**Hand-over after the customer visit: small robot arm on a stand**

The customer builds automation trainers and sells them from a catalogue to technical colleges, labs and small workshops. They want a six-axis collaborative robot arm on its own floor stand, with a camera lens as the first tool. Volume is 100 a year.

**Work**
- Payload 3 kg. Reach at least 750 mm from shoulder axis to tool flange.
- At least 100°/s at base, shoulder and elbow, and 150°/s at the wrist. Base and tool flange each turn through at least 300°.
- Repeatability ±0.1 mm.

**People beside it**
- Students lean on it: 170 N downward at the flange, payload included, and 140 N sideways on the lens holder. Nothing may break or stay bent.
- If power fails it holds its pose, even under the 170 N.
- Gaps that close between moving links stay at 25 mm or more (ISO 13854), or are too narrow for a finger.
- No cable outside the arm between base and flange. It is used indoors and wiped down.

**Place**
- At most 550 x 550 mm on the floor, and 55 kg complete. At fairs it stands loose on floors that are not level; colleges may fix it down.

**Must fit**
- Tool face to ISO 9409-1-50-4-M6. The lens has a 38 mm barrel and weighs 160 g.
- Later tools need 24 V, 1 A and an RS-485 pair at the flange.
- The customer's control box supplies 48 V, 250 W on average, with separate motor and control rails, and CAN at 500 kbit/s. It opens both rails half a second after a stop.

**Money**
- Parts and labour under 7,000 euros for arm and stand, without the control box. Tooling for the whole product under 20,000 euros.

---

**1. What full stretch asks of the joints**

I set 355 mm from shoulder to elbow, 385 mm to the wrist centre and 97 mm to the flange face. That is 837 mm of reach.

- Payload at the shoulder: 3 × 9.81 × 0.837 = 24.6 N m. The arm's own weight adds about 41.5, an estimate until it is weighed. Together that is about 66 N m.
- At the elbow the same sum gives 29 N m, and at the wrist about 4.
- With 170 N on the flange, the shoulder sees 170 × 0.837 + 41.5 = 184 N m, the elbow 97 and the wrist 18.

Lifting on all these axes at full speed takes 66 × 2.09 + 29 × 2.09 + 4 × 3.14 = 211 W before losses. With 250 W on average, weight far out is expensive, so the joints get smaller toward the tool.

**2. The upper arm runs beside the base axis**

The upper tube lies 140 mm to one side, and the forearm comes back into the plane of the base axis. The folded forearm tube passes the upper tube with 140 − 41 − 33 = 66 mm between them. A two-sided yoke at shoulder and elbow would be stiffer, but needs a second bearing and arm at each joint, which the price doesn't allow.

**3. Strain wave gears, in three sizes**

Planetary gears are cheaper. But 3 arcminutes of play is 0.73 mm at 837 mm, against a target of ±0.1. Complete bought joints would save work and cost more than bare gear sets with frameless motors, so I build the joints here.

| Axes | Gear, 100:1 | Needed, stretched | Gear rated / peak | Motor after 70% efficiency |
|---|---|---|---|---|
| 2 | size 25 | 66 N m | 67 / 157 N m | 98 N m |
| 1, 3 | size 20 | 29 N m at axis 3 | 40 / 82 N m | 52 N m |
| 4, 5, 6 | size 14 | 4 N m | 7.8 / 28 N m | 17 N m |

Axis 1 lifts nothing. Swinging about 5.5 kg m², its own rotor included, up to speed in 0.5 s takes some 23 N m. Size 20 at the shoulder would fail, with 40 N m rated against 66. At 100:1, 120°/s is 2,000 rpm at the motor and 180°/s is 3,000.

A crossed roller bearing carries each output. On axis 1 it is 60 x 76 x 8 mm, rated 11.7 kN static. The 184 N m tilt loads it with about 2 × 184 / 0.068 = 5.4 kN.

Each output has its own 19-bit ring. One step is 2π / 524,288 × 837 = 0.01 mm at the flange.

**4. Brakes that hold a leaning student**

Spring-applied brakes sit on the motor shafts. Through the gear, 2.4 N m becomes 240 at the shoulder, 1.3 becomes 130 at the elbow and 0.3 becomes 30 in the wrist. All exceed the loads in section 1 by 30% or more. Brakes of 2 and 1.1 N m would hold 200 and 110, too close to 184 and 97. The push does pass the gears' peak torque at shoulder and elbow, 184 against 157 N m and 97 against 82. The drives then stop and the brakes take it, within the gears' momentary limits of 284 and 147 N m. Axis 1 gets 0.5 N m, since it holds no weight.

**5. A belt folds the wrist**

With motor 5 behind its gear, the wrist would stick out about 160 mm from the arm's centre plane. I put the motor 104 mm back in a second barrel and join the two by a 6 mm toothed belt on equal 40-tooth pulleys. The cover then ends at 128 mm, and the motor's weight lies closer to the elbow.

**6. Cables through the middle of every joint**

A slip ring in each joint would allow endless turning, but costs too much for a 300° need. Instead a harness runs through a tube in each hollow joint. On axis 1 it twists ±175° over about 104 mm between two rubber grips, so no plug is twisted. The tube turns with the output, keeps the harness off the motor shaft and carries the output's code ring.

Each joint has its own servo board, so only two supply rails, their return, the CAN pair and the tool's line run along the arm. A 7 A fuse at the elbow protects the thinner wrist harness. The tool's line touches no board and ends in an M8 socket on the flange's rim.

**7. A heavy stand, with a wider stance where it is loose**

The steel plate is 450 x 450 x 20 mm and weighs about 32 kg. The base axis is 38 mm forward of its centre, so tipping forward is the worst case. Stand, arm and payload resist with 33 × 9.81 × 0.207 + 18 × 9.81 × 0.169, just under 100 N m. A 10 mm plate would leave about 65, no more than the stretched arm asks at rest.

The 170 N push asks 184 N m, which no plate of this size can hold within 55 kg. So each foot has a 9 mm hole for an M8 floor screw. Where the stand is loose, its feet must move out onto bolted outriggers, whose length has to be worked out for both pushes and full speed. They will take more than 550 mm of floor.

**8. Shells for 100 a year**

- Six shaped bodies (base, shoulder, two elbows, fork, hand) are sand cast in A356. Die casting would spend the tooling budget on one or two of them. Sand asks for walls of about 4 to 6 mm and openings that carry the core.
- Eight covers are printed in PA12. Eight moulds don't fit the budget.
- The two arm tubes are drawn 6061. The upper one, 82 x 3 mm, sees 184 N m / 14.2 cm³ = 13 MPa, so stiffness and threads set its wall.
- The lens bracket is 6 mm 5052 sheet, 24 mm wide at the bend. A 140 N push gives 140 × 83 / 144 = 81 MPa, against a yield of about 190.

**Making**
- Sand cast, milled and painted: the six bodies.
- Milled 6061: turret bracket, wrist arm, lens clamp.
- Turned: joint housings, caps and lids in 6061; hubs, clamp discs and tool flange in 7075; shafts in 42CrMo4, with ground seats.
- Laser cut: stand plate, connector plate, lens bracket.
- Bought: gears, friction rings, motors, brakes, bearings, seals, encoders, belt, pulleys, connectors, feet.

**Assembly and service**
1. Build each drive aside: motor and brake first, then gear and output, then boards. Drive 3 gets its boards once it is in the elbow; drive 5 is built as two units, gear and motor.
2. Put drive 1 and the connector plate into the base, plug them through its open underside, and bolt it to the stand.
3. Screw on the turret bracket. Bond the upper arm, fit drives 2 and 3, and hang it on the turret.
4. Add lower elbow, drive 4, forearm, wrist, hand and drive 6, threading the harness as each joint closes.
5. Fit the lens, plug in the remaining cables, close the covers, and zero the axes.

For service, covers come off by screws. The forearm tube's rear end is screwed and not bonded, so drive 4 can be reached.

**Check against the brief**
- Payload 3 kg: not shown. 66 N m against 67 rated rests on an estimated arm weight, and holds only while the payload's centre stays within about 30 mm of the flange face. Further out, the shoulder passes its rating at full stretch. Weigh the first arm, and shorten it for margin: the reach has 837 − 750 = 87 mm to spare.
- Reach: met, 837 mm.
- Speed: laid out for 120 and 180°/s, to be tested with the feet screwed down. Missed on a loose stand, where the arm is held to 250 mm/s.
- Turning: met, 350° at base and flange.
- Repeatability: to be tested.
- 170 N: to be tested, feet screwed down. It tilts axis 1 with 184 N m. A shim nipped by 0.03 mm would press that bearing's inner ring down with 12 kN, which holds only to about 180. So the shim is picked for 0.04 mm, which gives 16 kN and holds to 16 kN × 60 mm / 4 = 240. Missed loose: the stand then bears just under 50 N beside the payload.
- 140 N on the lens holder: the bracket holds by calculation; the whole arm is to be tested, feet screwed down. At full reach the push exceeds axis 1's brake, so the arm swings away. Missed loose: on a raised arm the push can tip the stand.
- Holding without power: met by calculation for the payload; to be tested under the 170 N, feet screwed down. The shoulder then sees 184 N m, and its brake holds 240. The screws of its gear alone would hold only 8 × 10.5 kN × 0.15 × 15 mm = 189, and they leave no room for pins. So gears 1 to 3 have a diamond-coated friction ring between boss and clamp disc. Counted at a friction of 0.3, it doubles that to 378. Between disc and hub, the disc's own twelve M3 help: 189 + 12 × 2.1 kN × 0.15 × 26 mm = 287. Brake 5 sits ahead of the belt, so a broken belt would free the hand. It must move to the gear's shaft, which widens the wrist.
- Finger gaps: met by calculation at wrist and tubes, missed at the base and the lens. With the upper arm level and the elbow at 150°, the wrist centre would lie 355 − 385 × cos 30° = 22 mm from the base axis and 192 mm below the shoulder axis, inside the base. With the elbow folded so far, the lens can also strike the upper arm: its front reaches 97 + 131 = 228 mm from the wrist centre, and the upper arm's axis is only √(140² + 192²) = 238 mm away. The controller needs limits that keep arm and lens 25 mm off stand, base and turret, and the lens as far off the upper arm. Hand and fork keep 35 mm up to 100° of wrist pitch and 26 mm at its ends, and the folded tubes keep 66. With the wrist's barrels 90 mm apart, hand and fork would keep only 21 and 14. At the ends the gap lies about 30° off the forearm's line, so it takes (25 − 14) / cos 30° = 13 mm more. The wrist arm and belt have 14, and the forearm tube is as much shorter to keep the reach.
- No outside cable: met. Harness life is to be tested.
- Indoors, wiped down: not shown. The outputs have lip seals, but the covers have no gaskets. Add them, or prove with a wet cloth that no water gets to the boards.
- Floor space: met, 474 mm over the feet; missed with outriggers.
- Mass: about 48 kg estimated without outriggers, to be weighed.
- Uneven floors: met by four levelling feet, each with 82 − 66 = 16 mm of travel.
- Tool face, lens seat and tool line: met, with four M6 on a 50 mm circle, a 38 mm clamp, and four poles of 3 A for the 24 V, 1 A and the RS-485 pair.
- Supply: 48 V, both rails and CAN met; 250 W average to be tested.
- Cost: not costed. Sand castings, printed covers, bare gear sets and three joint sizes for six axes serve it. Quotes against 7,000 euros for arm and stand and 20,000 of tooling are needed before release.

**Open points, not yet in the model that follows**
- These hold up its release: wider stance, brake 5, shoulder margin, limits round stand, base, turret and upper arm, cover gaskets, quotes.
- For the buyer: may a loose stand take more floor?

design.py (build123d, millimetres) builds the pieces and their assembly, and ends with product, the parts list, where each made piece names the folder of its shop programs. Its other words: bodies: what moves as one, the first standing still; joins: how the copies of a body hold; joints: a tree, each at 0 in the pose drawn; couples: gears, screws, belts and cables; cables: drawn only; order: each copy with the way it comes from, and how far; show: about six seconds of the product at work; yearly: how many are made in a year; spec: the ratings, loads, sizes and flows of such a product; drives: what moves each axis; tools: tool points with their payload; unit: two parts of one bought reducer or screw. Part 1 of 3:

FILE: design.py
"""Six-axis collaborative arm, 3 kg payload, on its stand plate with a lens as the tool."""

import math
from collections import defaultdict
from dataclasses import dataclass
from functools import cache

from build123d import *


# ---------------------------------------------------------------- axes and pose
AXIS1_Y, AXIS2_Z = -38, 285
SIDE = 140  # the upper tube runs this far beside axis 1; the forearm comes back to it
UPPER_ARM, FOREARM = 355, 385  # axis 2 to axis 3, axis 3 to the wrist centre
POSE = (-11, 51, 67, -3, 68, 0)  # degrees of each axis from the arm that stands upright
RANGE = (175, 120, 150, 175, 115, 175)  # each way from upright; at the ends of axis 5 the hand stays 26 off the fork
RATIO = 100
GAP, PILOT = 1, 2  # running gap between two links; depth of the recess that centres a link on its hub
EDGE = 0.5  # chamfer on the cut edges of stand plate and base

# ---------------------------------------------------------------- stand
PLATE, PLATE_T, PLATE_TOP = 450, 20, 55
FOOT_AT, FOOT_D, FOOT_M, FOOT_H = 207, 60, 12, 82
FOOT_HOLE = (9, 20, 15, 9)  # in each foot's base, under the plate, for an M8 floor screw: bore, radius, spot face and its height
NOTICE, NOTICE_Y = (150, 80, 1), -172
FLOOR_CABLE = ((-25, 290, 55), (40, 440, 8), (-55, 575, 8))  # the way of the supply cable

# ---------------------------------------------------------------- base and turret
FLANGE, FLANGE_R, BASE_BOLTS = (180, 210, 14), 8, (152, 182)
BASE_DOWEL_Y, BASE_DOWEL_DEPTH, BASE_DOWEL_SLOT = 91, 8, 8  # the front dowel stands in a hole, the rear one in a slot of this length
PLINTH_W, PLINTH_H, PLINTH_FRONT, PLINTH_BACK = 136, 113, -102, 70
COLUMN_D, COLUMN_H, DRAFT = 122, 144, 1.2
BASE_WALL, BASE_MOUTH, BASE_LEDGE = 5, 110, 12
PAD_Y, PANEL, PANEL_Z, PANEL_SCREWS, WINDOW = 73, (100, 72, 4), 69, (88, 60), (76, 48)
PAD_W, PAD_TOP = PANEL[0] + 8, PANEL_Z + PANEL[1] / 2 + 2  # the connector plate's pad: width at its foot, and height
SOCKET_AT, EARTH_AT = (-26, 2), (26, 2)  # on the connector plate, with y down
TURRET_Z = PLATE_TOP + COLUMN_H + GAP
SHELF_H, FLAT_X, DOME_Z = 25, 8, 62  # the first and last are heights from the turret's underside
AXIS2_H = AXIS2_Z - TURRET_Z
UPRIGHT_T, UPRIGHT_R, BOSS_R, BOSS_H, CORNER_R = 14, 57, 36, 21, 8
TURRET_SLOT, TURRET_POCKETS = (-6, 28, 16, 23), (47, 18, 21, 48)  # x, length, width, depth; radius, width, depth, half angle
RECESS, RECESS_Z, RECESS_X, PLUG_D = (40, 62, 12), 76, -44, 25
CONE_T, CONE_D = 12, 72
CONE_SCREWS, CONE_SEAT = (45, 225), 1.8

# ---------------------------------------------------------------- cast links
# A row is one section round the corner: x, y of the inner outline, x, y of the outer outline, half its height.
# The first port looks along -x, the second along +y.
CAST_WALL, COVER_WALL = 4, 2.2
SHOULDER_ROWS = ((-118, 58, -118, -58, 58), (-90, 58, -85, -58, 58), (-68, 58, -40, -58, 58), (-61, 58.5, -5, -58, 58), (-58, 60, 23, -54, 58), (-56, 62, 45, -39, 57), (-55, 64.5, 57, -12, 56),
                 (-54.5, 68, 58, 22, 55), (-54.5, 74, 57, 58, 55), (-54, 86, 55, 86, 54), (-49.5, 105, 49.5, 105, 49.5), (-45, 126, 45, 126, 45))
UPPER_ELBOW_ROWS = ((-51, 46, -51, -46, 46), (-50, 46, -20, -46, 46), (-49, 46.5, 16, -46, 46), (-48.5, 47.5, 46, -40, 46), (-48, 49, 68, -23, 46), (-47.5, 51, 76, 2, 46), (-47.5, 54, 71, 30, 47),
                    (-48, 62, 62, 56, 50), (-48.5, 80, 56, 80, 51), (-47, 100, 49, 100, 48), (-45, 114, 45, 114, 45), (-45, 126, 45, 126, 45))
LOWER_ELBOW_ROWS = ((-70, 46, -70, -46, 46), (-64, 46, -30, -46, 46), (-60, 46.5, 10, -46, 46), (-57.5, 47.5, 39, -41, 46), (-56, 49, 59, -24, 46), (-55.5, 51, 67, 0, 46), (-56, 54, 64, 28, 47),
                    (-58, 63, 60, 54, 52), (-58, 78, 57, 78, 53), (-51, 97, 50, 97, 47), (-39, 112, 39, 112, 38), (-35, 123, 35, 123, 35))
FORK_ROWS = ((-10, 28, -10, -28, 28), (-6, 28.5, 10, -28, 28), (-3, 30, 32, -29, 30), (-2, 32, 49, -18, 31), (-3, 35, 55, 2, 31), (-8, 39, 49, 22, 32), (-19, 43, 41, 37, 33), (-31, 49, 36.5, 48, 34), (-35, 58, 35, 58, 35))
HAND_ROWS = ((-46, 35, -46, -35, 35), (-45, 35, -20, -36, 36), (-44.5, 35.5, 6, -37, 38), (-44, 36, 28, -32, 39), (-43.5, 37, 41, -15, 39), (-43, 39, 44, 10, 39), (-43, 45, 43.5, 38, 39),
             (-43, 57, 43, 57, 40), (-43, 70, 43, 70, 41), (-41.5, 78, 41.5, 78, 40.5), (-38, 83, 38, 83, 38))
# Corner covers: where the joint face crosses the x axis, its tilt, the screws along and across it, and the two ends and half width of the opening.
SHOULDER_LID = (30, 20, ((-34, 33), (34, 30)), (-15, 32, 31))
UPPER_ELBOW_LID = (39, 12, ((-25, 25), (39, 29)), (-4, 33, 32))
LOWER_ELBOW_LID = (32, 12, ((-24, 25), (48, 29)), (-5, 44, 31))
FORK_LID = (30, 12, ((-11, 19), (24, 20)), (-2, 12, 23.5))
# These covers end at the lobes, and those screws' recesses (x, y, z on the skin, and mirrored) are blind
SHOULDER_DIMPLES, FORK_DIMPLES = ((12, 19, 55),), ((3, -24, 14),)
UPPER_ELBOW_DIMPLES, LOWER_ELBOW_DIMPLES = ((-22, -44, 12), (8, -31, 34), (-33, -3, 46), (-16, -3, 46)), ((-14, -3, 46), (61, 14, 19))
DIMPLE = (2, 2.2, 5.6)  # drill, depth and countersink
LIP = 4  # round each opening
LAND = 0.8  # where a cover's skin would run out to a feather edge, it ends this thick
HAND_SEAM, HAND_NOTCH, HAND_SCREWS = (-36, 4), (28, 22), ((-22, 29), (24, 24))
HAND_PLAY, TONGUE_LEAD = 0.3, 1.5  # beside the hand cover's tongue and cheek; chamfer on the tongue
BOSS_D, BOSS_L, PEG_D, PEG_L = 9, 11, 6, 1.5  # bosses of the cover screws and the pegs that centre a cover
HUB_WALL, CABLE_HOLE = 10, 24
UPPER_TUBE, FOREARM_TUBE, SOCKET, SPIGOT, GLUE = (82, 76), (66, 60), 28, 25, 0.2
SPIGOT_BORE, SPIGOT_COLLAR, TUBE_SCREWS = 50, 2, (45, 135)  # two screws clock each bonded end of a tube
TUBE_SEAT, SPIGOT_SCREWS = (60.4, 40), 6  # the forearm tube's rear end is bored H7 and drawn tight on its spigot by screws; it comes off to free drive 4
SPIGOT_DOWEL_SLOT = 4  # its length

# ---------------------------------------------------------------- wrist
WRIST_D, WRIST_SPAN = 70, 104  # the oblong arm, and the distance between its two barrels
WRIST_RIGHT, WRIST_LEFT, WRIST_TIP = -47, -78, -128
STUB_RELIEF = 0.2  # the fork bears on the stub's pilot face, where the screws are, and clears its shoulder by so much
WRIST_ROOMS, WRIST_CHANNEL = ((59, -36), (48, -19)), (26, -39, -51)  # bores for the motor; width, end and floor of the cable way
BELT_COVER_SCREWS, BELT_COVER_SEAT = ((-87, 30.5), (-50, 30.5), (-12.5, 30), (18, 26)), 7
EAR, EAR_R, EAR_T, EAR_ROOT, EAR_TURN, EAR_SLOT = (27, 21), 6, 4, 57, 60, 3
PULLEY_TEETH, BELT_PITCH, BELT_W, PULLEY_HUB, PULLEY_W = 40, 2, 6, 1.5, 9
PULLEY_SEAT, PULLEY_RECESS = 4.7, 21  # length of its bore; diameter of the recess for the code ring
READER_POSTS, READER_POST_H, READER_SIZE = (163, 197), 18, (23, 33)  # the output encoder's head: its posts, its width, and how far it reaches from the axis
GUIDE_CROWN, GUIDE_DROP, GUIDE_W, GUIDE_PAD = 6.4, 46, 6.4, 2  # the harness runs this high over that head, and comes down this far from the axis; width of the saddle, thickness of its foot
GUIDE_BUSH = (4, 6, 0.5)  # diameter, flange and its thickness

# ---------------------------------------------------------------- tool
TOOL_D, TOOL_T, TOOL_PCD, TOOL_RECESS = 63, 13, 50, (31.5, 6.5)  # ISO 9409-1-50-4-M6
TOOL_FLAT, TOOL_GROOVE = 30, (4, 3.2, 20)  # the socket stands on a flat at the rim; width, depth and length of its cable's way
BRACKET_T, BRACKET_R, BRACKET_W, BRACKET_X, BRACKET_L = 6, 9, 24, -43, 99
LENS_X, CLAMP_Z, CLAMP_H, CLAMP_D, LENS_D = 14, 86, 22, 50, 38

# ---------------------------------------------------------------- joint drives
LID_STEP, LID_PLAY, LID_SCREW, LEAD_SLOT, FIT, FLAT = 2, 0.03, 2.5, 6, 0.02, 0.5
# The output bearing's rings are made up to 0.12 under their width. Each takes a shim, picked from 0.1 to 0.4 to suit the measured ring and seat, which is then nipped by so much.
SHIM, NIP, HUB_NIP = 0.2, 0.03, 0.04  # the last at the inner ring, which takes the tilt of axis 1
DISC_RISE = 2  # the clamp disc reaches so far into the inner ring
DISC_SCREWS = (52, 12)  # bolt circle and number of the M3 that hold a wide clamp disc down beside that ring
# Held there, the disc turns the hub's nip into 16 kN or more: the ring stays on its shoulder up to 240 N m, against 184 at axis 1 with 170 N on the flange.
FRICTION_T = 0.1  # thickness of the friction ring between a wide clamp disc and the flexspline's boss
BRAKE_PLATE, BRAKE_LINING, BRAKE_AIR = 1.5, 2, 0.15  # thickness of the friction plate and of the disc; air on each side of the disc while the brake is lifted
BRAKE_TEETH, BRAKE_ROOT, BRAKE_TIP, BRAKE_TOOTH = 12, 5, 7, 2.5  # the hub's spline: number, root and tip over the shaft's diameter, width
BASE_BRAKE = (0.5, 6)  # N m and watts: axis 1 holds no weight, and has lighter springs in the same brake
CODE_FACE, CODE_T, CODE_JOURNAL, CODE_PRESS = 4.7, 2.5, 5, 0.02  # the code rings' faces behind the brake; the output ring's thickness and its journal; their press fit
HARNESS = (5, 5, 4, 4, 4, 2)  # diameter of the sleeve that runs through each joint
GRIP_L, GRIP_SUNK, GRIP_SQUEEZE = 4, 4.5, 0.4  # a slit rubber grip holds it at each end: length, depth in the hub, oversize
COLLAR_D, COLLAR_WALL, COLLAR_LIP = 9, 1.2, 0.8  # the grip's seat on the fixed side
BOARD_HOLE, BOARD_T, BOARD_PCD, BOARD_PEG, SPACER_D, SPACER_H = 12, 1.6, 43, 3, 5, 5.5
BOARD_SCREWS, BRAKE_SCREWS, READER_SOCKET = (0, 120, 240), (30, 150, 270), (23.5, 270)
PLUGS = {"in": 60, "out": 300, "motor": 180, "brake": 100, "reader": 260}  # angle of each socket on a servo board


@dataclass(frozen=True)
class Board:
    """A servo board. Its power sockets lie flat, so that their cores clear the covers: the bus plugs go in from the middle, the motor's from the rim."""
    d: float
    notches: tuple  # angles, width, and the radius at which they begin; leads pass here
    bus: float  # radius at which the cores leave the two bus plugs
    motor: float  # and the motor's plug
    proud: float  # how far the plugs stand out of their sockets
    high: float  # of those cores above the board's underside
    small: float  # radius of the upright sockets of brake and reading board
    pegs: tuple = ()  # holes for the sockets' pegs: socket, radius, and offset across


DRIVE_BOARD = Board(63, ((180,), 11, 27), 9.4, 27.6, 7.7, 5.3, 24, (("motor", 15.3, 0), *((name, 21.7, across) for name in ("in", "out") for across in (-2.35, 2.35))))
WRIST_BOARD = Board(55, ((60, 180, 300), 9, 23.5), 13, 19, 1, 2.8, 22)


@dataclass(frozen=True)
class Size:
    """One frame size of joint drive. Along z, 0 is the face that seats on the link and the output looks up."""
    name: int  # of the strain wave gear
    torque: tuple  # rated and peak, N m
    spline: tuple  # circular spline: diameter, width, bolt circle, screws, thread, screw length
    cup: tuple  # flexspline: pitch diameter, depth, boss diameter, bore, bolt circle, thread, screw length, screws
    crossed: tuple  # output bearing: bore, outside, width, static rating in kN
    motor: tuple  # outside, stack, end winding, stator bore, rotor bore, N m
    ball: tuple  # rotor bearing: bore, outside, width, number
    brake: tuple  # diameter, height, N m, screw length, depth to which the motor's code ring reaches into it, bolt circle, disc, watts
    tube: tuple  # cable tube: outside, bore
    steady: tuple  # bearing at the cable tube's far end: bore, outside, width, number
    flange: tuple  # diameter, thickness, cap thickness, bolt circle, screws, thread, screw length, body diameter
    hub: tuple  # diameter, nose, bolt circle, thread, dowel, clamp disc diameter and thickness
    grams: tuple  # circular spline, flexspline, wave generator, stack, windings, rotor, bearing, brake

    face = property(lambda j: j.flange[1] + j.flange[2])
    out = property(lambda j: j.face + j.hub[1])
    race_top = property(lambda j: j.flange[1] - 1)
    race = property(lambda j: j.race_top - j.crossed[2])
    boss = property(lambda j: j.race - j.hub[6])
    wall = property(lambda j: j.boss - j.cup[1] - j.spline[1])
    front = property(lambda j: j.wall - 2)
    wall_back = property(lambda j: j.front - j.ball[2])
    stack = property(lambda j: j.wall_back - j.motor[2] - 1)
    lid = property(lambda j: j.stack - j.motor[1] - j.motor[2] - 1.5)
    lid_back = property(lambda j: j.lid - j.ball[2] - 2)
    end = property(lambda j: j.lid_back - 1.5)
    brake_back = property(lambda j: j.lid_back - j.brake[1])
    board = property(lambda j: j.brake_back - 2 * SPACER_H - BOARD_T)
    servo = property(lambda j: WRIST_BOARD if j.name == 14 else DRIVE_BOARD)
    seat_d = property(lambda j: j.ball[0] - 1)  # of the wave generator, the brake hub and the code ring
    flat = property(lambda j: j.seat_d / 2 - FLAT)  # from the axis to the flat that drives them
    shoulder_d = property(lambda j: j.ball[0] + (2.5 if j.ball[0] < 20 else 3.4))
    nip = property(lambda j: j.race_top + SHIM - NIP)  # where the cap bears on its shim
    hub_nip = property(lambda j: j.race_top + SHIM - HUB_NIP)  # and the hub on its own
    foot = property(lambda j: j.race + DISC_RISE)  # of the hub
    cam_top = property(lambda j: j.wall + j.spline[1])
    tube_top = property(lambda j: j.boss + 11)
    code_seat = property(lambda j: j.tube[0] - 0.2)  # ground on the cable tube's end


SMALL = Size(14, (7.8, 28), (50, 6, 44, 6, 3, 12), (35.56, 18.5, 23, 11, 17, 4, 16, 6), (30, 55, 10, 8.36), (50, 8, 4, 35, 26, 0.25), (15, 24, 5, 6802), (49, 11, 0.3, 14, 7, 43, 36, 6), (9, 7), (12, 18, 4, 6701),
             (70, 13, 5, 62, 6, 3, 20, 56), (45, 3, 39, 3, 3, 37, 3), (45, 18, 24, 50, 33, 33, 120, 100))
MEDIUM = Size(20, (40, 82), (70, 7.5, 62, 12, 3, 14), (50.8, 21.3, 32, 16, 24, 5, 18, 8), (60, 76, 8, 11.7), (70, 10, 5, 51, 40, 0.75), (20, 32, 7, 6804), (56, 14, 1.3, 18, 9, 49, 43, 10), (14, 12), (17, 23, 4, 6703),
              (92, 13, 5, 83, 8, 3, 20, 76), (65, 3, 52, 4, 4, 66, 4), (130, 56, 74, 89, 103, 72, 90, 170))
LARGE = Size(25, (67, 157), (85, 10, 75, 12, 4, 18), (63.5, 21.8, 40, 20, 30, 6, 25, 8), (60, 90, 13, 24.3), (85, 13, 5.5, 63, 51, 1.4), (20, 32, 7, 6804), (68, 16, 2.4, 20, 9, 61, 54, 12), (14, 12), (17, 23, 4, 6703),
             (108, 16, 6, 99, 8, 4, 25, 91), (65, 16, 52, 5, 4, 70, 4), (210, 84, 126, 165, 168, 112, 300, 260))
# The gear sets are ordered with a hollow wave generator. Their bosses have the catalogue's 6 x M4, 8 x M5 and 8 x M6: at the least preload of class 12.9
# (4.6, 7.5 and 10.5 kN) and a friction of 0.15 they carry 35, 108 and 189 N m, against peaks of 28, 82 and 157. The friction rings, counted at 0.3, double the last two.
# The brakes hold 30, 130 and 240 N m at the joints without the gears' friction; 170 N on the flange of the stretched arm asks 18, 97 and 184.
# In a stop from full speed the rotor takes its share of the brake, and the gears see at most 17, 108 and 224 N m: within their bosses, and their momentary limits of 54, 147 and 284.
SEAL_W, SEAL_SECTION = 4, 7
STEADY_AT = CODE_FACE - CODE_T - CODE_JOURNAL  # where the cable tube's bearing begins, from the back of the brake
GEAR_END = SMALL.front - 2 * SMALL.ball[2]  # back of the wrist gear's two bearings
WRIST_SEAT = WRIST_RIGHT - SMALL.face
BELT_X = WRIST_SEAT + GEAR_END - PULLEY_HUB - PULLEY_W / 2
MOTOR_X = BELT_X + PULLEY_HUB + PULLEY_W / 2 + SMALL.front  # where z = 0 of the wrist motor lies
EAR_Z = MOTOR_X - WRIST_LEFT

# ---------------------------------------------------------------- screws
PITCH = {2.5: 0.45, 3: 0.5, 4: 0.7, 5: 0.8, 6: 1, 8: 1.25}
CLEAR = {2.5: 2.9, 3: 3.4, 4: 4.5, 5: 5.5, 6: 6.6, 8: 9}
COUNTERBORE = {2.5: 5, 3: 6, 4: 7.5, 5: 9.5, 8: 14}
HEAD = {2.5: (4.5, 2), 3: (5.5, 2.5), 4: (7, 3), 5: (8.5, 4), 6: (10, 5), 8: (13, 6)}  # diameter, key
SUNK = 0.3  # of a countersunk head below a round face
UP, DOWN = (Align.CENTER, Align.CENTER, Align.MIN), (Align.CENTER, Align.CENTER, Align.MAX)
FLIP = Rot(180, 0, 0)


@dataclass(frozen=True)
class Holes:
    """Like holes. Each place lies on the face, with z pointing out of it."""
    places: list
    d: float  # of the drill, the reamer or the thread
    depth: float  # at full diameter
    through: bool = False
    thread: float = 0  # tapped length
    head: tuple = ()  # diameter and depth of a counterbore
    cone: float = 0  # diameter of a countersink
    reamed: bool = False
    pitch: float = 0  # if not coarse

    @property
    def core(self):
        return round(self.d - (self.pitch or PITCH[self.d]), 2) if self.thread else self.d

    def from_behind(self):
        """The same through holes, seen from their other end."""
        return Holes([p * Pos(0, 0, -self.depth) * FLIP for p in self.places], self.d, self.depth, True)


def circle(pcd, angles, on=Location()):
    """Places on a bolt circle; a number in place of the angles spaces so many evenly about the x axis."""
    angles = [(k + 0.5) * 360 / angles for k in range(angles)] if isinstance(angles, int) else angles
    return [on * Rot(0, 0, a) * Pos(pcd / 2, 0, 0) for a in angles]


def radial(d, angles, on):
    return [p * Rot(0, 90, 0) for p in circle(d, angles, on)]


def frame(origin, z, x):
    return Location(Plane(origin, x_dir=x, z_dir=z))


def tapped(places, m, thread, **more):
    return Holes(places, m, thread + 3.5 * PITCH[m], thread=thread, **more)


def tapped_through(places, m, depth, **more):
    return Holes(places, m, depth, True, depth, **more)


def clearance(places, m, depth, sunk=0):
    return Holes(places, CLEAR[m], depth, True, head=(COUNTERBORE[m], sunk) if sunk else ())


def countersunk(places, m, depth):
    return Holes(places, CLEAR[m], depth, True, cone=round(2.24 * m + 2 * SUNK, 2))


def drill(*patterns):
    """Cuts patterns of holes into the part that is being built."""
    for h in patterns:
        r, above = h.core / 2, 2 if h.cone else 0.5
        points = [(0, above)]
        if h.cone:
            points += [(h.cone / 2 + above, above), (r, r - h.cone / 2)]
        else:
            floor = -h.head[1] if h.head else 0
            points += [(h.head[0] / 2, above), (h.head[0] / 2, floor), (h.d / 2, floor)] if h.head else [(h.d / 2, above)]
        if h.through:
            points += [(h.d / 2, -h.depth - above), (0, -h.depth - above)]
        else:
            points += [(h.d / 2, -h.thread), (r, -h.thread)] if h.thread else []
            points += [(r, -h.depth), (0, -h.depth - (0.6 if h.cone else 0.364) * r)]  # a drill's point of 118 or 140 degrees
        tool = Solid.revolve(Face(Wire.make_polygon([(x, 0, z) for x, z in points])), 360, Axis.Z)
        with Locations(*h.places):
            add(tool, mode=Mode.SUBTRACT)


def dowel_slot(hole, length):
    """Stands for a dowel's hole where another fit already centres the piece. It lies along the x of its place, toward that fit, so only its flanks bear."""
    with BuildSketch(Plane(hole.places[0])) as slot:
        SlotOverall(length, hole.d)
    return slot.sketch


def eased(line):
    """A line of (diameter, z) points; a third number breaks that corner by so much."""
    out = []
    for k, p in enumerate(line):
        if len(p) == 2:
            out.append(p)
            continue
        for q in (line[k - 1], line[(k + 1) % len(line)]):
            f = p[2] / math.hypot((q[0] - p[0]) / 2, q[1] - p[1])
            out.append((round(p[0] + (q[0] - p[0]) * f, 3), round(p[1] + (q[1] - p[1]) * f, 3)))
    return out


def section(line):
    """Half the cut through a round piece, to be revolved about z."""
    return Face(Wire.make_polygon([(d / 2, 0, z) for d, z in eased(line)]))


def ring(outside, bore, low, high, edge=0.3):
    return section([(outside, low, edge), (outside, high, edge), (bore, high, edge), (bore, low, edge)])


# ================================================================ joint drive: made pieces
def mount_places(j, z=0):
    return circle(j.flange[3], j.flange[4], Pos(0, 0, z))


def cap_places(j, z):
    return circle(j.flange[3], range(0, 360, 720 // j.flange[4]), Pos(0, 0, z))


def gear_side(j):
    """The inside of a housing from the output bearing's seat to the front rotor bearing's shoulder."""
    seat, bore, lip = j.crossed[1] + FIT / 2, j.spline[0] + FIT, j.ball[1] - 3
    return [(seat, j.flange[1], 0.5), (seat, j.race), (bore, j.race, 0.3), (bore, j.wall), (round(j.cup[0]) + 2, j.wall), (round(j.cup[0]) + 2, j.wall - 1), (lip, j.wall - 1), (lip, j.front)]


def motor_side(j):
    """From that shoulder past the stator's seat to the lid's."""
    seat, room, stator, lid = j.ball[1] + FIT, j.motor[0] - 2, j.motor[0] + 0.06, j.motor[0] + LID_STEP + FIT
    return [(seat, j.front), (seat, j.wall_back, 0.3), (room, j.wall_back), (room, j.stack), (stator, j.stack), (stator, j.lid, 0.15), (lid, j.lid), (lid, j.end, 0.5)]


def housing_line(j):
    body = j.flange[7] - 2 * FIT
    return [(body, j.end, 0.5), (body, 0), (j.flange[0], 0, 0.2), (j.flange[0], j.flange[1], 0.2), *gear_side(j), *motor_side(j)]


def lid_screw_holes(j):
    """The lid stops on the flat shoulder behind the stator's seat, and three screws keep it there."""
    return countersunk(radial(j.flange[7], BOARD_SCREWS, Pos(0, 0, (j.lid + j.lid_back) / 2)), LID_SCREW, 2.5)


def housing_holes(j):
    m = j.flange[5]
    return [clearance(mount_places(j, j.flange[1]), m, j.flange[1]), tapped(cap_places(j, j.flange[1]), m, 2 * m + 1.5),
            tapped_through(circle(j.spline[2], j.spline[3], Pos(0, 0, j.wall)), j.spline[4], j.wall - j.wall_back)]


def make_joint_housing(j):
    with BuildPart() as housing:
        revolve(section(housing_line(j)), Axis.Z)
        drill(*housing_holes(j), lid_screw_holes(j))
    return housing.part


def gear_housing_line(j=SMALL):
    body, seat = j.flange[7] - 2 * FIT, j.ball[1] + FIT
    return [(seat + 8, GEAR_END, 0.5), (seat + 8, j.wall_back), (body - 2, j.wall_back, 1), (body - 2, -12), (body, -11), (body, 0), (j.flange[0], 0, 0.2), (j.flange[0], j.flange[1], 0.2),
            *gear_side(j), (seat, j.front), (seat, GEAR_END, 0.3)]


def reader_post_holes(j=SMALL):
    return tapped_through(circle(j.spline[2], READER_POSTS, Pos(0, 0, j.wall)), 2.5, j.wall - j.wall_back)


def make_wrist_gear_housing():
    with BuildPart() as housing:
        revolve(section(gear_housing_line()), Axis.Z)
        drill(*housing_holes(SMALL), reader_post_holes())
    return housing.part


def motor_housing_line(rim=0, j=SMALL):
    """With a rim: the turned blank, whose flange is then milled down to the two ears."""
    body, lip = j.flange[7], j.ball[1] - 3
    flange = [(body, EAR_Z), (rim, EAR_Z), (rim, EAR_Z + EAR_T), (body, EAR_Z + EAR_T)] if rim else []
    return [(body, j.end, 0.5), *flange, (body, j.front - 4.5), (body - 8, j.front + 1), (lip, j.front + 1), (lip, j.front), *motor_side(j)]


def ear_outline():
    """The wrist motor's body with its two ears."""
    with BuildSketch() as outline:
        Circle(EAR_ROOT / 2)
        for side in (1, -1):
            with Locations((EAR[0] / 2, side * EAR[1] / 2)):
                SlotCenterToCenter(math.hypot(*EAR), 2 * EAR_R + 1, rotation=side * math.degrees(math.atan2(EAR[1], EAR[0])))
        fillet([v for v in outline.vertices() if v.X > 0 and abs(math.hypot(v.X, v.Y) - EAR_ROOT / 2) < 0.01 and abs(v.Y) > 1], 3.5)
    return outline.sketch.rotate(Axis.Z, EAR_TURN)


def ear_slots():
    """They set the belt's tension."""
    with BuildSketch() as slots:
        with Locations(*(Rot(0, 0, EAR_TURN) * Pos(EAR[0], side * EAR[1]) for side in (1, -1))):
            SlotCenterToCenter(EAR_SLOT, CLEAR[4])
    return slots.sketch


def make_wrist_motor_housing():
    with BuildPart() as housing:
        with BuildSketch(Plane.XY.offset(EAR_Z)):
            add(ear_outline())
            Circle(SMALL.flange[7] / 2 - 1, mode=Mode.SUBTRACT)
            add(ear_slots(), mode=Mode.SUBTRACT)
        extrude(amount=EAR_T)
        revolve(section(motor_housing_line()), Axis.Z)
        drill(lid_screw_holes(SMALL))
    return housing.part


def inner_shim(j):
    """Outside and bore."""
    return j.crossed[0] + 5, j.crossed[0] + 0.1


def outer_shim(j):
    """It and the cap press on the outer ring only."""
    return j.crossed[1] - 0.1, max(j.hub[0] + 2, sum(j.crossed[:2]) / 2 + 2)


def cap_line(j):
    top, spigot, seal, lip = j.flange[1], j.crossed[1] - FIT, j.hub[0] + SEAL_SECTION, j.hub[0] + 2
    back = outer_shim(j)[1]
    relief = [(lip, top), (back, top)] if back > lip else []
    return [(spigot, j.nip, 0.3), (spigot, top), (j.flange[0], top, 0.2), (j.flange[0], j.face, 0.3), (seal, j.face, 0.4), (seal, j.face - SEAL_W), (lip, j.face - SEAL_W), *relief, (back, j.nip)]


def cap_holes(j):
    m = j.flange[5]
    holes = [clearance(places, m, j.flange[2], m + 0.2) for places in (mount_places(j, j.face), cap_places(j, j.face))]
    return holes + [tapped_through(circle(j.flange[3], CONE_SCREWS, Pos(0, 0, j.face)), 3, j.flange[2])] * (j is LARGE)


def make_bearing_cap(j):
    with BuildPart() as cap:
        revolve(section(cap_line(j)), Axis.Z)
        drill(*cap_holes(j))
    return cap.part


def hub_line(j):
    nose, seat, shoulder, d, socket, bore = j.cup[3] - FIT, j.crossed[0] + FIT / 2, j.crossed[0] + 4.5, j.hub[0] - FIT, j.tube[0] + 0.05, j.tube[1] + 0.5
    step = [(shoulder, j.hub_nip), (shoulder, j.race_top + 0.7), (d, j.race_top + 0.7)] if d > shoulder + 1 else [(d, j.hub_nip)]
    rim, floor = j.tube[0] + 2, j.out - GRIP_SUNK
    mouth = [(rim, j.out, 0.5), (rim, floor), (j.tube[0], floor, 0.5), (j.tube[0], floor - GRIP_L), (bore, floor - GRIP_L)]
    return [(nose, j.boss - 2.5, 0.3), (nose, j.foot), (seat, j.foot, 0.4), (seat, j.hub_nip), *step, (d, j.out, 0.6), *mouth, (bore, j.tube_top), (socket, j.tube_top), (socket, j.boss - 2.5, 0.2)]


def hub_face_holes(j, on, thickness=0):
    """Six threads and a dowel hole, to which the next link is screwed; thickness: they run through."""
    m, places = j.hub[3], circle(j.hub[2], 6, on)
    dowel = circle(j.hub[2], (0,), on)
    if j.hub[2] < j.crossed[0]:
        return [tapped(places, m, 2 * m + 1), Holes(dowel, j.hub[4] - FIT / 2, 7, reamed=True)]
    threads = tapped_through(places, m, thickness) if thickness else Holes(places, m, 7.1, thread=5.8)  # in the hub's thin rim they end short of the grease
    return [threads, Holes(dowel, j.hub[4] - FIT / 2, 5.5, reamed=True)]


def hub_holes(j):
    engaged = j.cup[6] - flexspline_holes(j).depth - (j.foot - j.boss)
    foot = Pos(0, 0, j.foot) * FLIP
    return [*hub_face_holes(j, Pos(0, 0, j.out)), tapped(circle(j.cup[4], j.cup[7], foot), j.cup[5], round(engaged + 2 * PITCH[j.cup[5]], 1)),
            *(tapped(circle(*DISC_SCREWS, foot), 3, 6.5) for _ in disc_rim_holes(j))]


def make_output_hub(j):
    with BuildPart() as hub:
        revolve(section(hub_line(j)), Axis.Z)
        drill(*hub_holes(j))
    return hub.part


def disc_line(j):
    rise, bore, low = j.crossed[0] - 0.2, j.cup[3] + 0.1, j.boss + FRICTION_T * len(disc_rim_holes(j))
    return [(j.cup[2], low), (j.cup[2], j.boss + 1), (j.hub[5], j.boss + 1, 0.3), (j.hub[5], j.race, 0.3), (rise, j.race), (rise, j.foot, 0.3), (bore, j.foot, 0.3), (bore, low, 0.2)]


def disc_holes(j):
    return [clearance(circle(j.cup[4], j.cup[7], Pos(0, 0, j.foot)), j.cup[5], j.foot - j.boss)]


def disc_rim_holes(j):
    """On the 60 bearings the flexspline's screws lie far from the inner ring, so the disc has screws of its own close to it."""
    return [countersunk(circle(*DISC_SCREWS, Pos(0, 0, j.boss + 1) * FLIP), 3, j.foot - j.boss - 1)] * (j.crossed[0] > DISC_SCREWS[0])


def make_clamp_disc(j):
    with BuildPart() as disc:
        revolve(section(disc_line(j)), Axis.Z)
        drill(*disc_holes(j), *disc_rim_holes(j))
    return disc.part


def shaft_line(j):
    seat, journal, rotor, bore = j.seat_d - 2 * FIT, j.ball[0] + FIT / 2, j.motor[4] - 0.04, j.tube[0] + 1
    top, collar, rotor_end, rear, low = j.cam_top - 1.5, j.stack + 2, j.stack - j.motor[1] - 2, j.lid - j.ball[2], j.brake_back - STEADY_AT + 0.5
    return [(seat, low, 0.4), (seat, rear), (journal, rear, 0.2), (journal, j.lid), (j.shoulder_d, j.lid), (j.shoulder_d, rotor_end), (rotor, rotor_end, 0.5), (rotor, collar), (rotor + 3, collar),
            (rotor + 3, collar + 1.5), (j.shoulder_d, collar + 1.5), (j.shoulder_d, j.wall_back), (journal, j.wall_back), (journal, j.front, 0.2), (seat, j.front), (seat, top, 0.4), (bore, top, 0.2), (bore, low, 0.2)]


def flatted_shaft(j, line):
    """Each end has a flat, which runs up to the bearing's journal."""
    journals = [p[1] for p in line if p[0] == j.ball[0] + FIT / 2]
    with BuildPart() as shaft:
        revolve(section(line), Axis.Z)
        for z, end in ((max(journals), Align.MIN), (min(journals), Align.MAX)):
            with Locations((j.flat - FIT, 0, z)):
                Box(2, j.seat_d, 30, align=(Align.MIN, Align.CENTER, end), mode=Mode.SUBTRACT)
    return shaft.part


def bore_flat(j, low, high):
    """The flat in the bore of a hub that sits on such an end."""
    return Solid.make_box(FLAT + 0.3, 7, high - low, Plane((j.flat, -3.5, low)))


def make_rotor_shaft(j):
    return flatted_shaft(j, shaft_line(j))


def gear_shaft_line(j=SMALL):
    """The wave generator and the pulley stand against the two bearings on its middle."""
    seat, journal, bore, top, low = j.seat_d - 2 * FIT, j.ball[0] + FIT / 2, j.tube[0] + 1, j.cam_top - 1.5, GEAR_END - PULLEY_SEAT + 0.5
    return [(seat, low, 0.4), (seat, GEAR_END), (journal, GEAR_END, 0.2), (journal, j.front, 0.2), (seat, j.front), (seat, top, 0.4), (bore, top, 0.2), (bore, low, 0.2)]


def make_wrist_gear_shaft():
    return flatted_shaft(SMALL, gear_shaft_line())


def lid_line(j):
    d, seat, lip = j.motor[0] + LID_STEP - LID_PLAY, j.ball[1] + FIT, j.ball[1] - 4
    return [(d, j.lid_back, 0.3), (d, j.lid, 0.2), (seat, j.lid, 0.4), (seat, j.lid_back + 1), (lip, j.lid_back + 1), (lip, j.lid_back)]


def lid_holes(j):
    return [tapped_through(circle(j.brake[5], BRAKE_SCREWS, Pos(0, 0, j.lid_back) * FLIP), 2.5, j.lid - j.lid_back),
            tapped(radial(j.motor[0] + LID_STEP, BOARD_SCREWS, Pos(0, 0, (j.lid + j.lid_back) / 2)), LID_SCREW, 7.2)]


def lead_radius(j):
    return (j.motor[0] + j.motor[3]) / 4 + 1


def make_motor_lid(j):
    with BuildPart() as lid:
        revolve(section(lid_line(j)), Axis.Z)
        with BuildSketch(Plane.XY.offset(j.lid_back)):  # way out for the motor's leads
            with Locations((-lead_radius(j) - 5, 0)):
                SlotCenterToCenter(10, LEAD_SLOT)
        extrude(amount=j.lid - j.lid_back, mode=Mode.SUBTRACT)
        drill(*lid_holes(j))
    return lid.part


def cable_tube_line(j, end=None):
    """It is bonded into the hub. Its far end carries the output code ring, and runs in a bearing in the rotor."""
    low = j.brake_back - CODE_FACE if end is None else end
    return [(j.tube[0], low, 0.25), (j.tube[0], j.tube_top, 0.25), (j.tube[1], j.tube_top, 0.3), (j.tube[1], low, 0.3)]


WRIST_TUBE_END = GEAR_END - PULLEY_SEAT - CODE_JOURNAL - CODE_T


def make_cable_tube(j, end=None):
    line = cable_tube_line(j, end)
    with BuildPart() as tube:
        revolve(section(line), Axis.Z)
        revolve(ring(j.tube[0] + 1, j.code_seat, line[0][1], line[0][1] + CODE_T + CODE_JOURNAL, 0), Axis.Z, mode=Mode.SUBTRACT)
    return tube.part


def collar_line():
    """The seat of a cable grip. The grip goes in from above, and stops on the lip."""
    outside, top = COLLAR_D + 2 * COLLAR_WALL, COLLAR_LIP + GRIP_L
    return [(outside, 0), (outside, top), (COLLAR_D, top, 0.4), (COLLAR_D, COLLAR_LIP), (COLLAR_D - 2, COLLAR_LIP), (COLLAR_D - 2, 0)]


def make_cable_bracket():
    """It lies between the two boards, with three eyes round their metal spacers and no screw load on it.
    The harness is threaded through its collar; the grip is put round it in the open, and pushed home through the servo board's hole."""
    with BuildPart() as bracket:
        with BuildSketch():
            Circle(BOARD_PCD / 2 - 1)
            Circle(BOARD_PCD / 2 - 4, mode=Mode.SUBTRACT)
        extrude(amount=1.4)
        with Locations(*circle(COLLAR_D + COLLAR_WALL, BOARD_SCREWS)):
            Box((BOARD_PCD - COLLAR_D - SPACER_D) / 2, 4, 2, align=(Align.MIN, Align.CENTER, Align.MIN))
        with Locations(*circle(BOARD_PCD, BOARD_SCREWS)):
            Cylinder(SPACER_D / 2 + 1, SPACER_H - 0.1, align=UP)
            Hole(SPACER_D / 2 + 0.1)
        revolve(section(collar_line()), Axis.Z)
    return bracket.part


GUIDE_BEND = 3 * HARNESS[4]
GUIDE_LOW = GUIDE_CROWN - GUIDE_BEND  # where the two bends begin
GUIDE_COLLAR = Pos(-GUIDE_DROP, 0, GUIDE_LOW) * FLIP


def make_wrist_cable_guide():
    """It stands still on the read head of axis 5, at z = 0. Its eye keeps the harness off the turning tube, its saddle carries it through both bends, and the grip in its collar takes the twist."""
    lip, nose = 1, -BOARD_T - 0.3
    with BuildPart() as guide:
        with BuildSketch(Plane.XZ):
            with Locations((-GUIDE_DROP / 2, GUIDE_CROWN + lip)):
                RectangleRounded(GUIDE_DROP + 2 * lip, 3 * GUIDE_BEND, GUIDE_BEND + lip, align=(Align.CENTER, Align.MAX))
            with Locations((GUIDE_BEND - GUIDE_DROP, 0), (-2 * GUIDE_DROP, GUIDE_LOW)):
                Rectangle(3 * GUIDE_DROP, GUIDE_DROP, align=(Align.MIN, Align.MAX), mode=Mode.SUBTRACT)
        extrude(amount=GUIDE_W / 2, both=True)
        with BuildSketch():
            with Locations((-SMALL.spline[2] / 2 + 1, 0)):
                RectangleRounded(9, READER_SIZE[0] - 2, 3)
            with Locations(*circle(SMALL.spline[2], READER_POSTS)):
                Circle(GUIDE_BUSH[0] / 2 + 0.1, mode=Mode.SUBTRACT)
        extrude(amount=GUIDE_PAD)
        revolve(section([(0, nose), (BOARD_HOLE - 0.4, nose, 0.4), (BOARD_HOLE - 0.4, GUIDE_PAD), (0, GUIDE_PAD)]), Axis.Z)
        revolve(section([*collar_line(), (COLLAR_D - 2, -0.5), (COLLAR_D + 2 * COLLAR_WALL, -0.5)][1:]).moved(GUIDE_COLLAR), Axis(GUIDE_COLLAR))
        with BuildLine() as way:
            FilletPolyline((0, 0, GUIDE_LOW - 1), (0, 0, GUIDE_CROWN), (-GUIDE_DROP, 0, GUIDE_CROWN), (-GUIDE_DROP, 0, GUIDE_LOW - 1), radius=GUIDE_BEND)
        with BuildSketch(Plane.XY.offset(GUIDE_LOW - 1)):
            Circle(HARNESS[4] / 2 + 0.2)
        sweep(path=way.wire(), mode=Mode.SUBTRACT)
    return guide.part


def board_outline(b):
    angles, wide, root = b.notches
    with BuildSketch() as outline:
        Circle(b.d / 2)
        with Locations(*circle(2 * root + 10, angles)):
            RectangleRounded(10, wide, 2, mode=Mode.SUBTRACT)
        Circle(BOARD_HOLE / 2, mode=Mode.SUBTRACT)
        with Locations(*circle(BOARD_PCD, BOARD_SCREWS)):
            Circle(2.7 / 2, mode=Mode.SUBTRACT)
    return outline.sketch


def make_servo_board(b):
    with BuildPart() as board:
        extrude(board_outline(b), BOARD_T)
        for name, r, across in b.pegs:
            with Locations(Rot(Z=PLUGS[name]) * Pos(r, across, BOARD_T)):
                Hole(BOARD_PEG / 2)
    return board.part


# ================================================================ joint drive: bought pieces
def make_circular_spline(j):
    with BuildPart() as spline:
        revolve(ring(j.spline[0], 1.002 * j.cup[0], j.wall, j.cam_top, 0.5), Axis.Z)
        drill(spline_holes(j))
    return spline.part


def spline_holes(j):
    return clearance(circle(j.spline[2], j.spline[3], Pos(0, 0, j.cam_top)), j.spline[4], j.spline[1])


def flexspline_holes(j):
    thick = round(0.084 * j.cup[0], 1)
    return clearance(circle(j.cup[4], j.cup[7], Pos(0, 0, j.boss - thick) * FLIP), j.cup[5], thick)


def make_flexspline(j):
    d, t, b, z, mesh = 0.993 * j.cup[0], 0.012 * j.cup[0], j.cup[2], j.boss, j.cam_top
    inner = z - flexspline_holes(j).depth
    with BuildPart() as cup:
        revolve(section([(j.cup[3], z), (b, z), (b, z - t / 2), (d - 8 * t, z - t / 2), (d - t, z - 4 * t), (d - t, mesh + t), (d, mesh), (d, j.wall), (d - 3 * t, j.wall),
                         (d - 3 * t, z - 4.5 * t), (d - 9 * t, z - 1.5 * t), (b, z - 1.5 * t), (b, inner), (j.cup[3], inner)]), Axis.Z)
        drill(flexspline_holes(j))
    return cup.part


def make_wave_generator(j):
    d, balls, ball, low, top = 0.95 * j.cup[0], 0.82 * j.cup[0], 0.07 * j.cup[0], j.wall + 0.3, j.cam_top
    with BuildPart() as plug:
        revolve(section([(j.seat_d, j.front, 0.3), (j.shoulder_d, j.front), (j.shoulder_d, low), (d, low), (d, top, 0.3), (balls + 0.8 * ball, top), (balls + 0.8 * ball, top - 0.45 * j.spline[1]),
                         (balls - 0.8 * ball, top - 0.45 * j.spline[1]), (balls - 0.8 * ball, top), (j.tube[0] + 1, top), (j.tube[0] + 1, top - 1), (j.seat_d, top - 1)]), Axis.Z)
        with Locations(*circle(balls, 23, Pos(0, 0, top - 0.5 * j.spline[1]))):  # balls of the flexible bearing
            Sphere(ball / 2)
        add(bore_flat(j, j.front + 0.5, top - 1))
    return plug.part


def make_crossed_ring(j, outer):
    bore, outside, width, _ = j.crossed
    p, h, c = (bore + outside) / 2, 0.25 * width, width / 2
    line = [(p + 0.5, 0), (outside, 0, 0.5), (outside, width, 0.5), (p + 0.5, width), (p + 0.5, c + h), (p + 0.5 + 2 * h, c), (p + 0.5, c - h)] if outer else \
        [(bore, 0, 0.5), (p - 0.5, 0), (p - 0.5, c - h), (p, c - h), (p + 2 * h, c), (p, c + h), (p - 0.5, c + h), (p - 0.5, width), (bore, width, 0.5)]
    with BuildPart() as race:
        revolve(section(line), Axis.Z)
    return race.part


def make_shim(outside, bore):
    with BuildPart() as shim:
        with BuildSketch():
            Circle(outside / 2)
            Circle(bore / 2, mode=Mode.SUBTRACT)
        extrude(amount=SHIM)
    return shim.part


def make_friction_ring(j):
    """Its diamond grains bite into the flexspline's boss and the clamp disc."""
    with BuildPart() as friction:
        with BuildSketch():
            Circle(j.cup[2] / 2)
            Circle(j.cup[3] / 2 + 0.05, mode=Mode.SUBTRACT)
            with Locations(*circle(j.cup[4], j.cup[7])):
                Circle(CLEAR[j.cup[5]] / 2, mode=Mode.SUBTRACT)
        extrude(amount=FRICTION_T)
    return friction.part


def make_ball_ring(sizes, outer):
    bore, outside, width, _ = sizes
    split = bore + 0.32 * (outside - bore)
    track = [(0, 0), (0, width / 2 - 0.8), (-1.4, width / 2 - 0.6), (-1.4, width / 2 + 0.6), (0, width / 2 + 0.8), (0, width)]  # the balls run in this groove
    with BuildPart() as race:
        revolve(section([(outside, width, 0.3), (outside, 0, 0.3), *((split + 0.1 + d, z) for d, z in track)] if outer else [(bore, width, 0.3), (bore, 0, 0.3), *((split + d, z) for d, z in track)]), Axis.Z)
    return race.part


def make_wave_washer(j):
    """Pressed from 2.5 to 1, it keeps the rotor against its front bearing."""
    with BuildPart() as washer:
        revolve(ring(j.ball[1] - 0.6, j.ball[1] - 4.4, 0, 1, 0.2), Axis.Z)
    return washer.part


def make_lip_seal(j):
    d, outside = j.hub[0], j.hub[0] + SEAL_SECTION + 0.2  # its rubber coat is oversize
    with BuildPart() as seal:
        revolve(section([(outside, 0, 0.4), (outside, SEAL_W, 0.3), (d + 1, SEAL_W), (d + 1, 2.6), (d - 0.6, 1.2), (d + 0.8, 0.5), (d + 2.4, 2.8), (outside - 2.4, 2.8), (outside - 2.4, 0)]), Axis.Z)
    return seal.part


def make_v_ring(j):
    """It is stretched over the cable tube, and its lip runs on the wave generator at z = 0: no grease gets down the rotor shaft to the brake."""
    d, (wide, high) = j.tube[0] - 0.7, (2, 3) if j.tube[0] < 9.5 else (3, 4.5)  # section and fitted width of a type A ring, which is 3.7 or 5.5 wide when free
    outside = j.tube[0] + 2 * wide
    with BuildPart() as seal:
        revolve(section([(d, 0.3 * high), (d, high), (outside, high), (outside, 0.5 * high), (d + 0.9 * wide, 0.4 * high), (outside, 0.08 * high), (outside - 0.3 * wide, -0.2)]), Axis.Z)
    return seal.part


def make_cable_grip(seat, sleeve):
    """Its seat squeezes it shut on the harness, which has a glued shrink sleeve there."""
    with BuildPart() as grip:
        revolve(ring(seat + GRIP_SQUEEZE, sleeve, 0, GRIP_L, 0.4), Axis.Z)
        Box(seat, 0.3, GRIP_L, align=(Align.MIN, Align.CENTER, Align.MIN), mode=Mode.SUBTRACT)
    return grip.part


def make_stator_stack(j):
    with BuildPart() as stack:
        revolve(ring(j.motor[0], j.motor[3], 0, j.motor[1], 0.2), Axis.Z)
        with PolarLocations(j.motor[3] / 2, 18):  # slot mouths between the teeth
            Box(2.4, 1.2, j.motor[1], align=UP, mode=Mode.SUBTRACT)
    return stack.part


def make_stator_windings(j):
    outside, stack, tall, bore = j.motor[:4]
    with BuildPart() as windings:
        for low in (-tall, stack):
            revolve(ring(outside - 4, bore + 2.6, low, low + tall, 0.25 * tall), Axis.Z)
        with Locations((0, 0, -tall), (0, 0, stack + tall)):
            with PolarLocations((outside + bore) / 4, 18):  # between the coils
                Box(outside - bore, 0.9, 1.5 * tall, mode=Mode.SUBTRACT)
    return windings.part


def make_magnet_rotor(j):
    outside = j.motor[3] - 1.2
    with BuildPart() as rotor:
        revolve(ring(outside, j.motor[4], -2, j.motor[1] + 2), Axis.Z)
        with Locations((0, 0, -2)):
            with PolarLocations(outside / 2, 20):  # between the magnets
                Box((outside - j.motor[4]) * 0.55, 0.5, j.motor[1] + 4, align=UP, mode=Mode.SUBTRACT)
    return rotor.part


def brake_holes(j):
    back = Pos(0, 0, j.brake[1])
    return [clearance(circle(j.brake[5], BRAKE_SCREWS, back), 2.5, j.brake[1], 2.7), Holes(circle(BOARD_PCD, BOARD_SCREWS, back), 2.5, 5.6, thread=5.2)]


def make_brake_body(j):
    """Friction plate, spring-loaded armature and magnet; the disc runs in the slot between the first two."""
    d, high, bore, slot, armature = j.brake[0], j.brake[1], j.seat_d + BRAKE_TIP + 1, j.brake[6] + 2, BRAKE_PLATE + BRAKE_LINING + 2 * BRAKE_AIR
    with BuildPart() as body:
        revolve(section([(bore, 0), (d, 0, 0.3), (d, BRAKE_PLATE), (d - 1, BRAKE_PLATE), (d - 1, armature), (d, armature), (d, high, 0.4), (bore, high),
                         (bore, armature), (slot, armature), (slot, BRAKE_PLATE), (bore, BRAKE_PLATE)]), Axis.Z)
        if lead_radius(j) < d / 2:
            with Locations((-d / 2, 0, 0)):  # channel for the motor's leads
                Box(9, LEAD_SLOT, high, align=UP, mode=Mode.SUBTRACT)
        drill(*brake_holes(j))
    return body.part


def brake_spline(j, play=0):
    with BuildSketch() as spline:
        with PolarLocations(j.seat_d / 2, BRAKE_TEETH):
            Rectangle(BRAKE_TIP, BRAKE_TOOTH + play, align=(Align.MIN, Align.CENTER))
        Circle((j.seat_d + BRAKE_TIP) / 2 + play, mode=Mode.INTERSECT)
        Circle((j.seat_d + BRAKE_ROOT) / 2 + play)
    return spline.sketch


def make_brake_hub(j):
    """It sits on the shaft's flat, shut in between the rear bearing and the motor's code ring, and drives the disc by its spline."""
    low, end = j.lid_back - j.lid + j.ball[2], j.brake[1] - j.brake[4]
    with BuildPart() as hub:
        with BuildSketch(Plane.XY.offset(0.5)):
            add(brake_spline(j))
            Circle(j.seat_d / 2 + 1, mode=Mode.SUBTRACT)
        extrude(amount=end - 0.5)
        revolve(section([(j.seat_d, low, 0.3), (j.shoulder_d, low), (j.shoulder_d, end), (j.seat_d, end)]), Axis.Z)
        add(bore_flat(j, low + 0.5, end))
    return hub.part


def make_brake_disc(j):
    """It floats along the hub's spline, so that the armature pushes it onto the plate: both faces grip, and the shaft takes no thrust."""
    with BuildPart() as disc:
        with BuildSketch(Plane.XY.offset(BRAKE_PLATE + BRAKE_AIR)):
            Circle(j.brake[6] / 2)
            add(brake_spline(j, 0.06), mode=Mode.SUBTRACT)
        extrude(amount=BRAKE_LINING)
    return disc.part


def make_motor_code_ring(j):
    """Its hub is pressed on the shaft's end, and holds the cable tube's bearing. A puller behind its flange takes both code rings off."""
    bore, seat, hub, low = j.seat_d - 2 * FIT - CODE_PRESS, j.steady[1] - FIT / 2, j.steady[1] + 2.4, -j.brake[4]
    with BuildPart() as code:
        revolve(section([(bore, low, 0.3), (hub, low), (hub, 0.7), (32, 0.7), (32, CODE_FACE, 0.2), (24, CODE_FACE), (24, 1.7), (seat, 1.7, 0.3), (seat, STEADY_AT), (bore, STEADY_AT)]), Axis.Z)
    return code.part


def make_output_code_ring(j):
    """Its hub is pressed on the cable tube up to the shoulder, and slides in the bearing."""
    bore, journal = j.code_seat - CODE_PRESS, j.steady[0] - FIT / 2
    with BuildPart() as code:
        revolve(section([(bore, -CODE_JOURNAL, 0.3), (journal, -CODE_JOURNAL, 0.3), (journal, 0), (20, 0, 0.2), (20, CODE_T, 0.2), (bore, CODE_T, 0.2)]), Axis.Z)
    return code.part


OUTPUT_SENSORS, MOTOR_SENSORS = circle(17, (90, 270)), circle(28, (0, 180))


def make_reading_board(sensors):
    """Two opposite sensors read the face of each code ring, so that a shift of ring or board cancels."""
    with BuildPart() as board:
        extrude(board_outline(WRIST_BOARD), BOARD_T)
        with Locations(*sensors):
            Box(3, 4, 0.4, align=DOWN)
        with Locations(*circle(2 * READER_SOCKET[0], READER_SOCKET[1:], Pos(0, 0, BOARD_T))):
            Box(4, 8, 2, align=UP)
    return board.part

def make_wrist_reader():
    """The output channel of a reading board, on a strip that fits under the belt cover."""
    wide, reach = READER_SIZE
    with BuildPart() as reader:
        with BuildSketch():
            Circle(wide / 2)
            with Locations((2, 0)):
                RectangleRounded(reach + 2, wide, 2, align=(Align.MAX, Align.CENTER))
            Circle(BOARD_HOLE / 2, mode=Mode.SUBTRACT)
        extrude(amount=BOARD_T)
        with Locations(*OUTPUT_SENSORS):
            Box(3, 4, 0.4, align=DOWN)
        with Locations((2 - reach, wide / 2 - 5, 0)):  # socket
            Box(4, 8, 2, align=DOWN)
        drill(clearance(circle(SMALL.spline[2], READER_POSTS, Pos(0, 0, BOARD_T)), 2.5, BOARD_T))
    return reader.part


POST_STUD, POST_THREAD = 6, 8


def make_reader_post():
    with BuildPart() as post:
        with BuildSketch():
            RegularPolygon(2.25, 6, major_radius=False)
        extrude(amount=READER_POST_H)
        Cylinder(2.5 / 2, POST_STUD, align=DOWN)
        drill(tapped([Pos(0, 0, READER_POST_H)], 2.5, POST_THREAD))
    return post.part


def make_guide_bush():
    """The screw clamps the read head through it, and its flange keeps the guide down."""
    d, flange, thick = GUIDE_BUSH
    with BuildPart() as bush:
        revolve(section([(2.7, 0), (d, 0, 0.15), (d, GUIDE_PAD), (flange, GUIDE_PAD), (flange, GUIDE_PAD + thick), (2.7, GUIDE_PAD + thick)]), Axis.Z)
    return bush.part


def make_spacer():
    with BuildPart() as spacer:
        revolve(ring(SPACER_D, 2.7, 0, SPACER_H, 0.2), Axis.Z)
    return spacer.part


PULLEY_R = PULLEY_TEETH * BELT_PITCH / (2 * math.pi)


def make_pulley():
    """On the gear, its recess takes the cable tube's bearing and the output code ring."""
    bore, seat, floor, top = SMALL.seat_d, SMALL.steady[1] - FIT / 2, PULLEY_SEAT + SMALL.steady[2], PULLEY_HUB + PULLEY_W
    with BuildPart() as pulley:
        revolve(section([(bore, 0, 0.3), (SMALL.shoulder_d, 0), (SMALL.shoulder_d, PULLEY_HUB), (28, PULLEY_HUB), (28, PULLEY_HUB + 1), (2 * PULLEY_R - 0.51, PULLEY_HUB + 1),
                         (2 * PULLEY_R - 0.51, top - 1), (28, top - 1), (28, top), (PULLEY_RECESS, top), (PULLEY_RECESS, floor), (seat, floor, 0.3), (seat, PULLEY_SEAT), (bore, PULLEY_SEAT)]), Axis.Z)
        with Locations((0, 0, PULLEY_HUB + 1)):
            with PolarLocations(PULLEY_R - 0.25, PULLEY_TEETH):
                Box(1.5, 1.2, PULLEY_W - 2, align=UP, mode=Mode.SUBTRACT)
        add(bore_flat(SMALL, 0.5, PULLEY_SEAT))
    return pulley.part


def make_belt():
    with BuildPart() as belt:
        with BuildSketch():
            SlotCenterToCenter(WRIST_SPAN, 2 * PULLEY_R + 0.76)
            SlotCenterToCenter(WRIST_SPAN, 2 * PULLEY_R - 0.51, mode=Mode.SUBTRACT)
            with GridLocations(BELT_PITCH, 2 * PULLEY_R - 1.1, WRIST_SPAN // BELT_PITCH - 6, 2):
                Rectangle(1.1, 0.8)
        extrude(amount=BELT_W / 2, both=True)
    return belt.part


# ================================================================ sculpted links and their covers
def faired(rows, count=22):
    """Rows at even steps, on curves that pass through the given ones without overshoot."""
    steps = [(math.dist(a[:2], b[:2]) * 2 + math.dist(a[2:4], b[2:4])) / 3 for a, b in zip(rows, rows[1:])]
    rates = [[(v - u) / h for u, v in zip(a, b)] for a, b, h in zip(rows, rows[1:], steps)]
    slopes = [rates[0], *([2 * p * q / (p + q) if p * q > 0 else 0 for p, q in zip(a, b)] for a, b in zip(rates, rates[1:])), rates[-1]]
    out = []
    for i in range(count):
        s, k = i * sum(steps) / (count - 1), 0
        while k < len(steps) - 1 and s > steps[k]:
            s, k = s - steps[k], k + 1
        t, h = s / steps[k], steps[k]
        out.append([(1 + 2 * t) * (1 - t) ** 2 * a + t * (1 - t) ** 2 * h * p + t * t * (3 - 2 * t) * b + t * t * (t - 1) * h * q for a, b, p, q in zip(rows[k], rows[k + 1], slopes[k], slopes[k + 1])])
    return out


def inset(rows, wall):
    """The rows of the room inside a wall."""
    out = []
    for k, row in enumerate(rows):
        before, after = rows[max(k - 1, 0)], rows[min(k + 1, len(rows) - 1)]
        inner, outer = (Vector(after[i] - before[i], after[i + 1] - before[i + 1]) for i in (0, 2))
        a, b, rise = inner.normalized() * wall, outer.normalized() * wall, (after[4] - before[4]) / ((outer + inner).length / 2)
        out.append([row[0] + a.Y, row[1] - a.X, row[2] - b.Y, row[3] + b.X, row[4] - wall * math.hypot(1, rise)])
    return out


def arch(xi, yi, xo, yo, high):
    """The upper half of an upright ellipse, from the outer to the inner outline."""
    middle, half = Vector(xi + xo, yi + yo) / 2, Vector(xo - xi, yo - yi) / 2
    turns = [k * math.pi / 8 for k in range(9)]
    return Wire([Edge.make_spline([middle + half * math.cos(t) + Vector(0, 0, high * math.sin(t)) for t in turns], [(0, 0, high), (0, 0, -high)], parameters=turns, scale=False)])


@cache
def bend(rows, wall=0):
    """A smooth solid round a corner, alike above and below the plane of its two axes; with a wall, the room inside it."""
    arches = [arch(*row) for row in (inset(faired(rows), wall) if wall else faired(rows))]
    top = Shell.make_loft(arches).face()
    ends = [Face(Wire([a.edge(), a.edge().mirror(Plane.XY)])) for a in (arches[0], arches[-1])]
    return Solid(Shell([top, top.mirror(Plane.XY), *ends])).fix()


def on_skin(rows, near):
    """The place on such a solid that lies nearest to a point, with z pointing out."""
    face = bend(rows).faces().sort_by_distance(near)[0]
    point = face.closest_points(near)[0]
    return Location(Plane(point, z_dir=face.normal_at(point)))


def rod(d, low, high, on=Location()):
    return Solid.make_cylinder(d / 2, high - low, Plane(on * Pos(0, 0, low)))


@dataclass(frozen=True)
class Port:
    """An end of a cast link. Its place lies on the end face, with z pointing out."""
    kind: str  # seat: a drive's flange is screwed on; hub: it is screwed to a drive's hub; socket, spigot: for a tube
    at: Location
    size: Size = None
    sunk: float = 0  # a seat lies this far inside the mouth
    across: float = 0  # a socket's outside at its screws

    @property
    def seat(self):
        return self.at * Pos(0, 0, -self.sunk)

    @property
    def hub(self):
        """The face of the hub that it sits on, with z pointing into the link."""
        return self.at * Pos(0, 0, -PILOT) * FLIP

    @property
    def depth(self):
        """Of the thick metal behind the end face."""
        return {"seat": self.sunk + (4 * self.size.flange[5] - 1 if self.size else 0), "hub": HUB_WALL, "socket": SOCKET + 4, "spigot": 4}[self.kind]

    @property
    def bores(self):
        """Diameter and depth of each step, from the mouth inward."""
        j = self.size
        if self.kind == "seat":
            return [(j.flange[0] + 0.6, self.sunk)] * bool(self.sunk) + [(j.flange[7], self.depth)]
        if self.kind == "hub":
            return [(j.hub[0], PILOT), (CABLE_HOLE, self.depth)]
        return [(UPPER_TUBE[0] + GLUE, SOCKET), (UPPER_TUBE[1] - 4, self.depth)] if self.kind == "socket" else [(SPIGOT_BORE, self.depth)]

    @property
    def holes(self):
        j = self.size
        if self.kind == "seat":
            return [tapped([self.seat * p for p in mount_places(j)], j.flange[5], 2 * j.flange[5] + 0.5)]
        if self.kind == "hub":
            return link_holes(j, self.hub, HUB_WALL - PILOT, 1)
        if self.kind == "socket":
            return [countersunk(radial(self.across, TUBE_SCREWS, self.at * Pos(0, 0, -SOCKET / 2)), 3, (self.across - UPPER_TUBE[0]) / 2 + 1)]
        return [tapped_through(radial(FOREARM_TUBE[1] - GLUE, TUBE_SCREWS, self.at * Pos(0, 0, SPIGOT / 2)), 3, 5)]
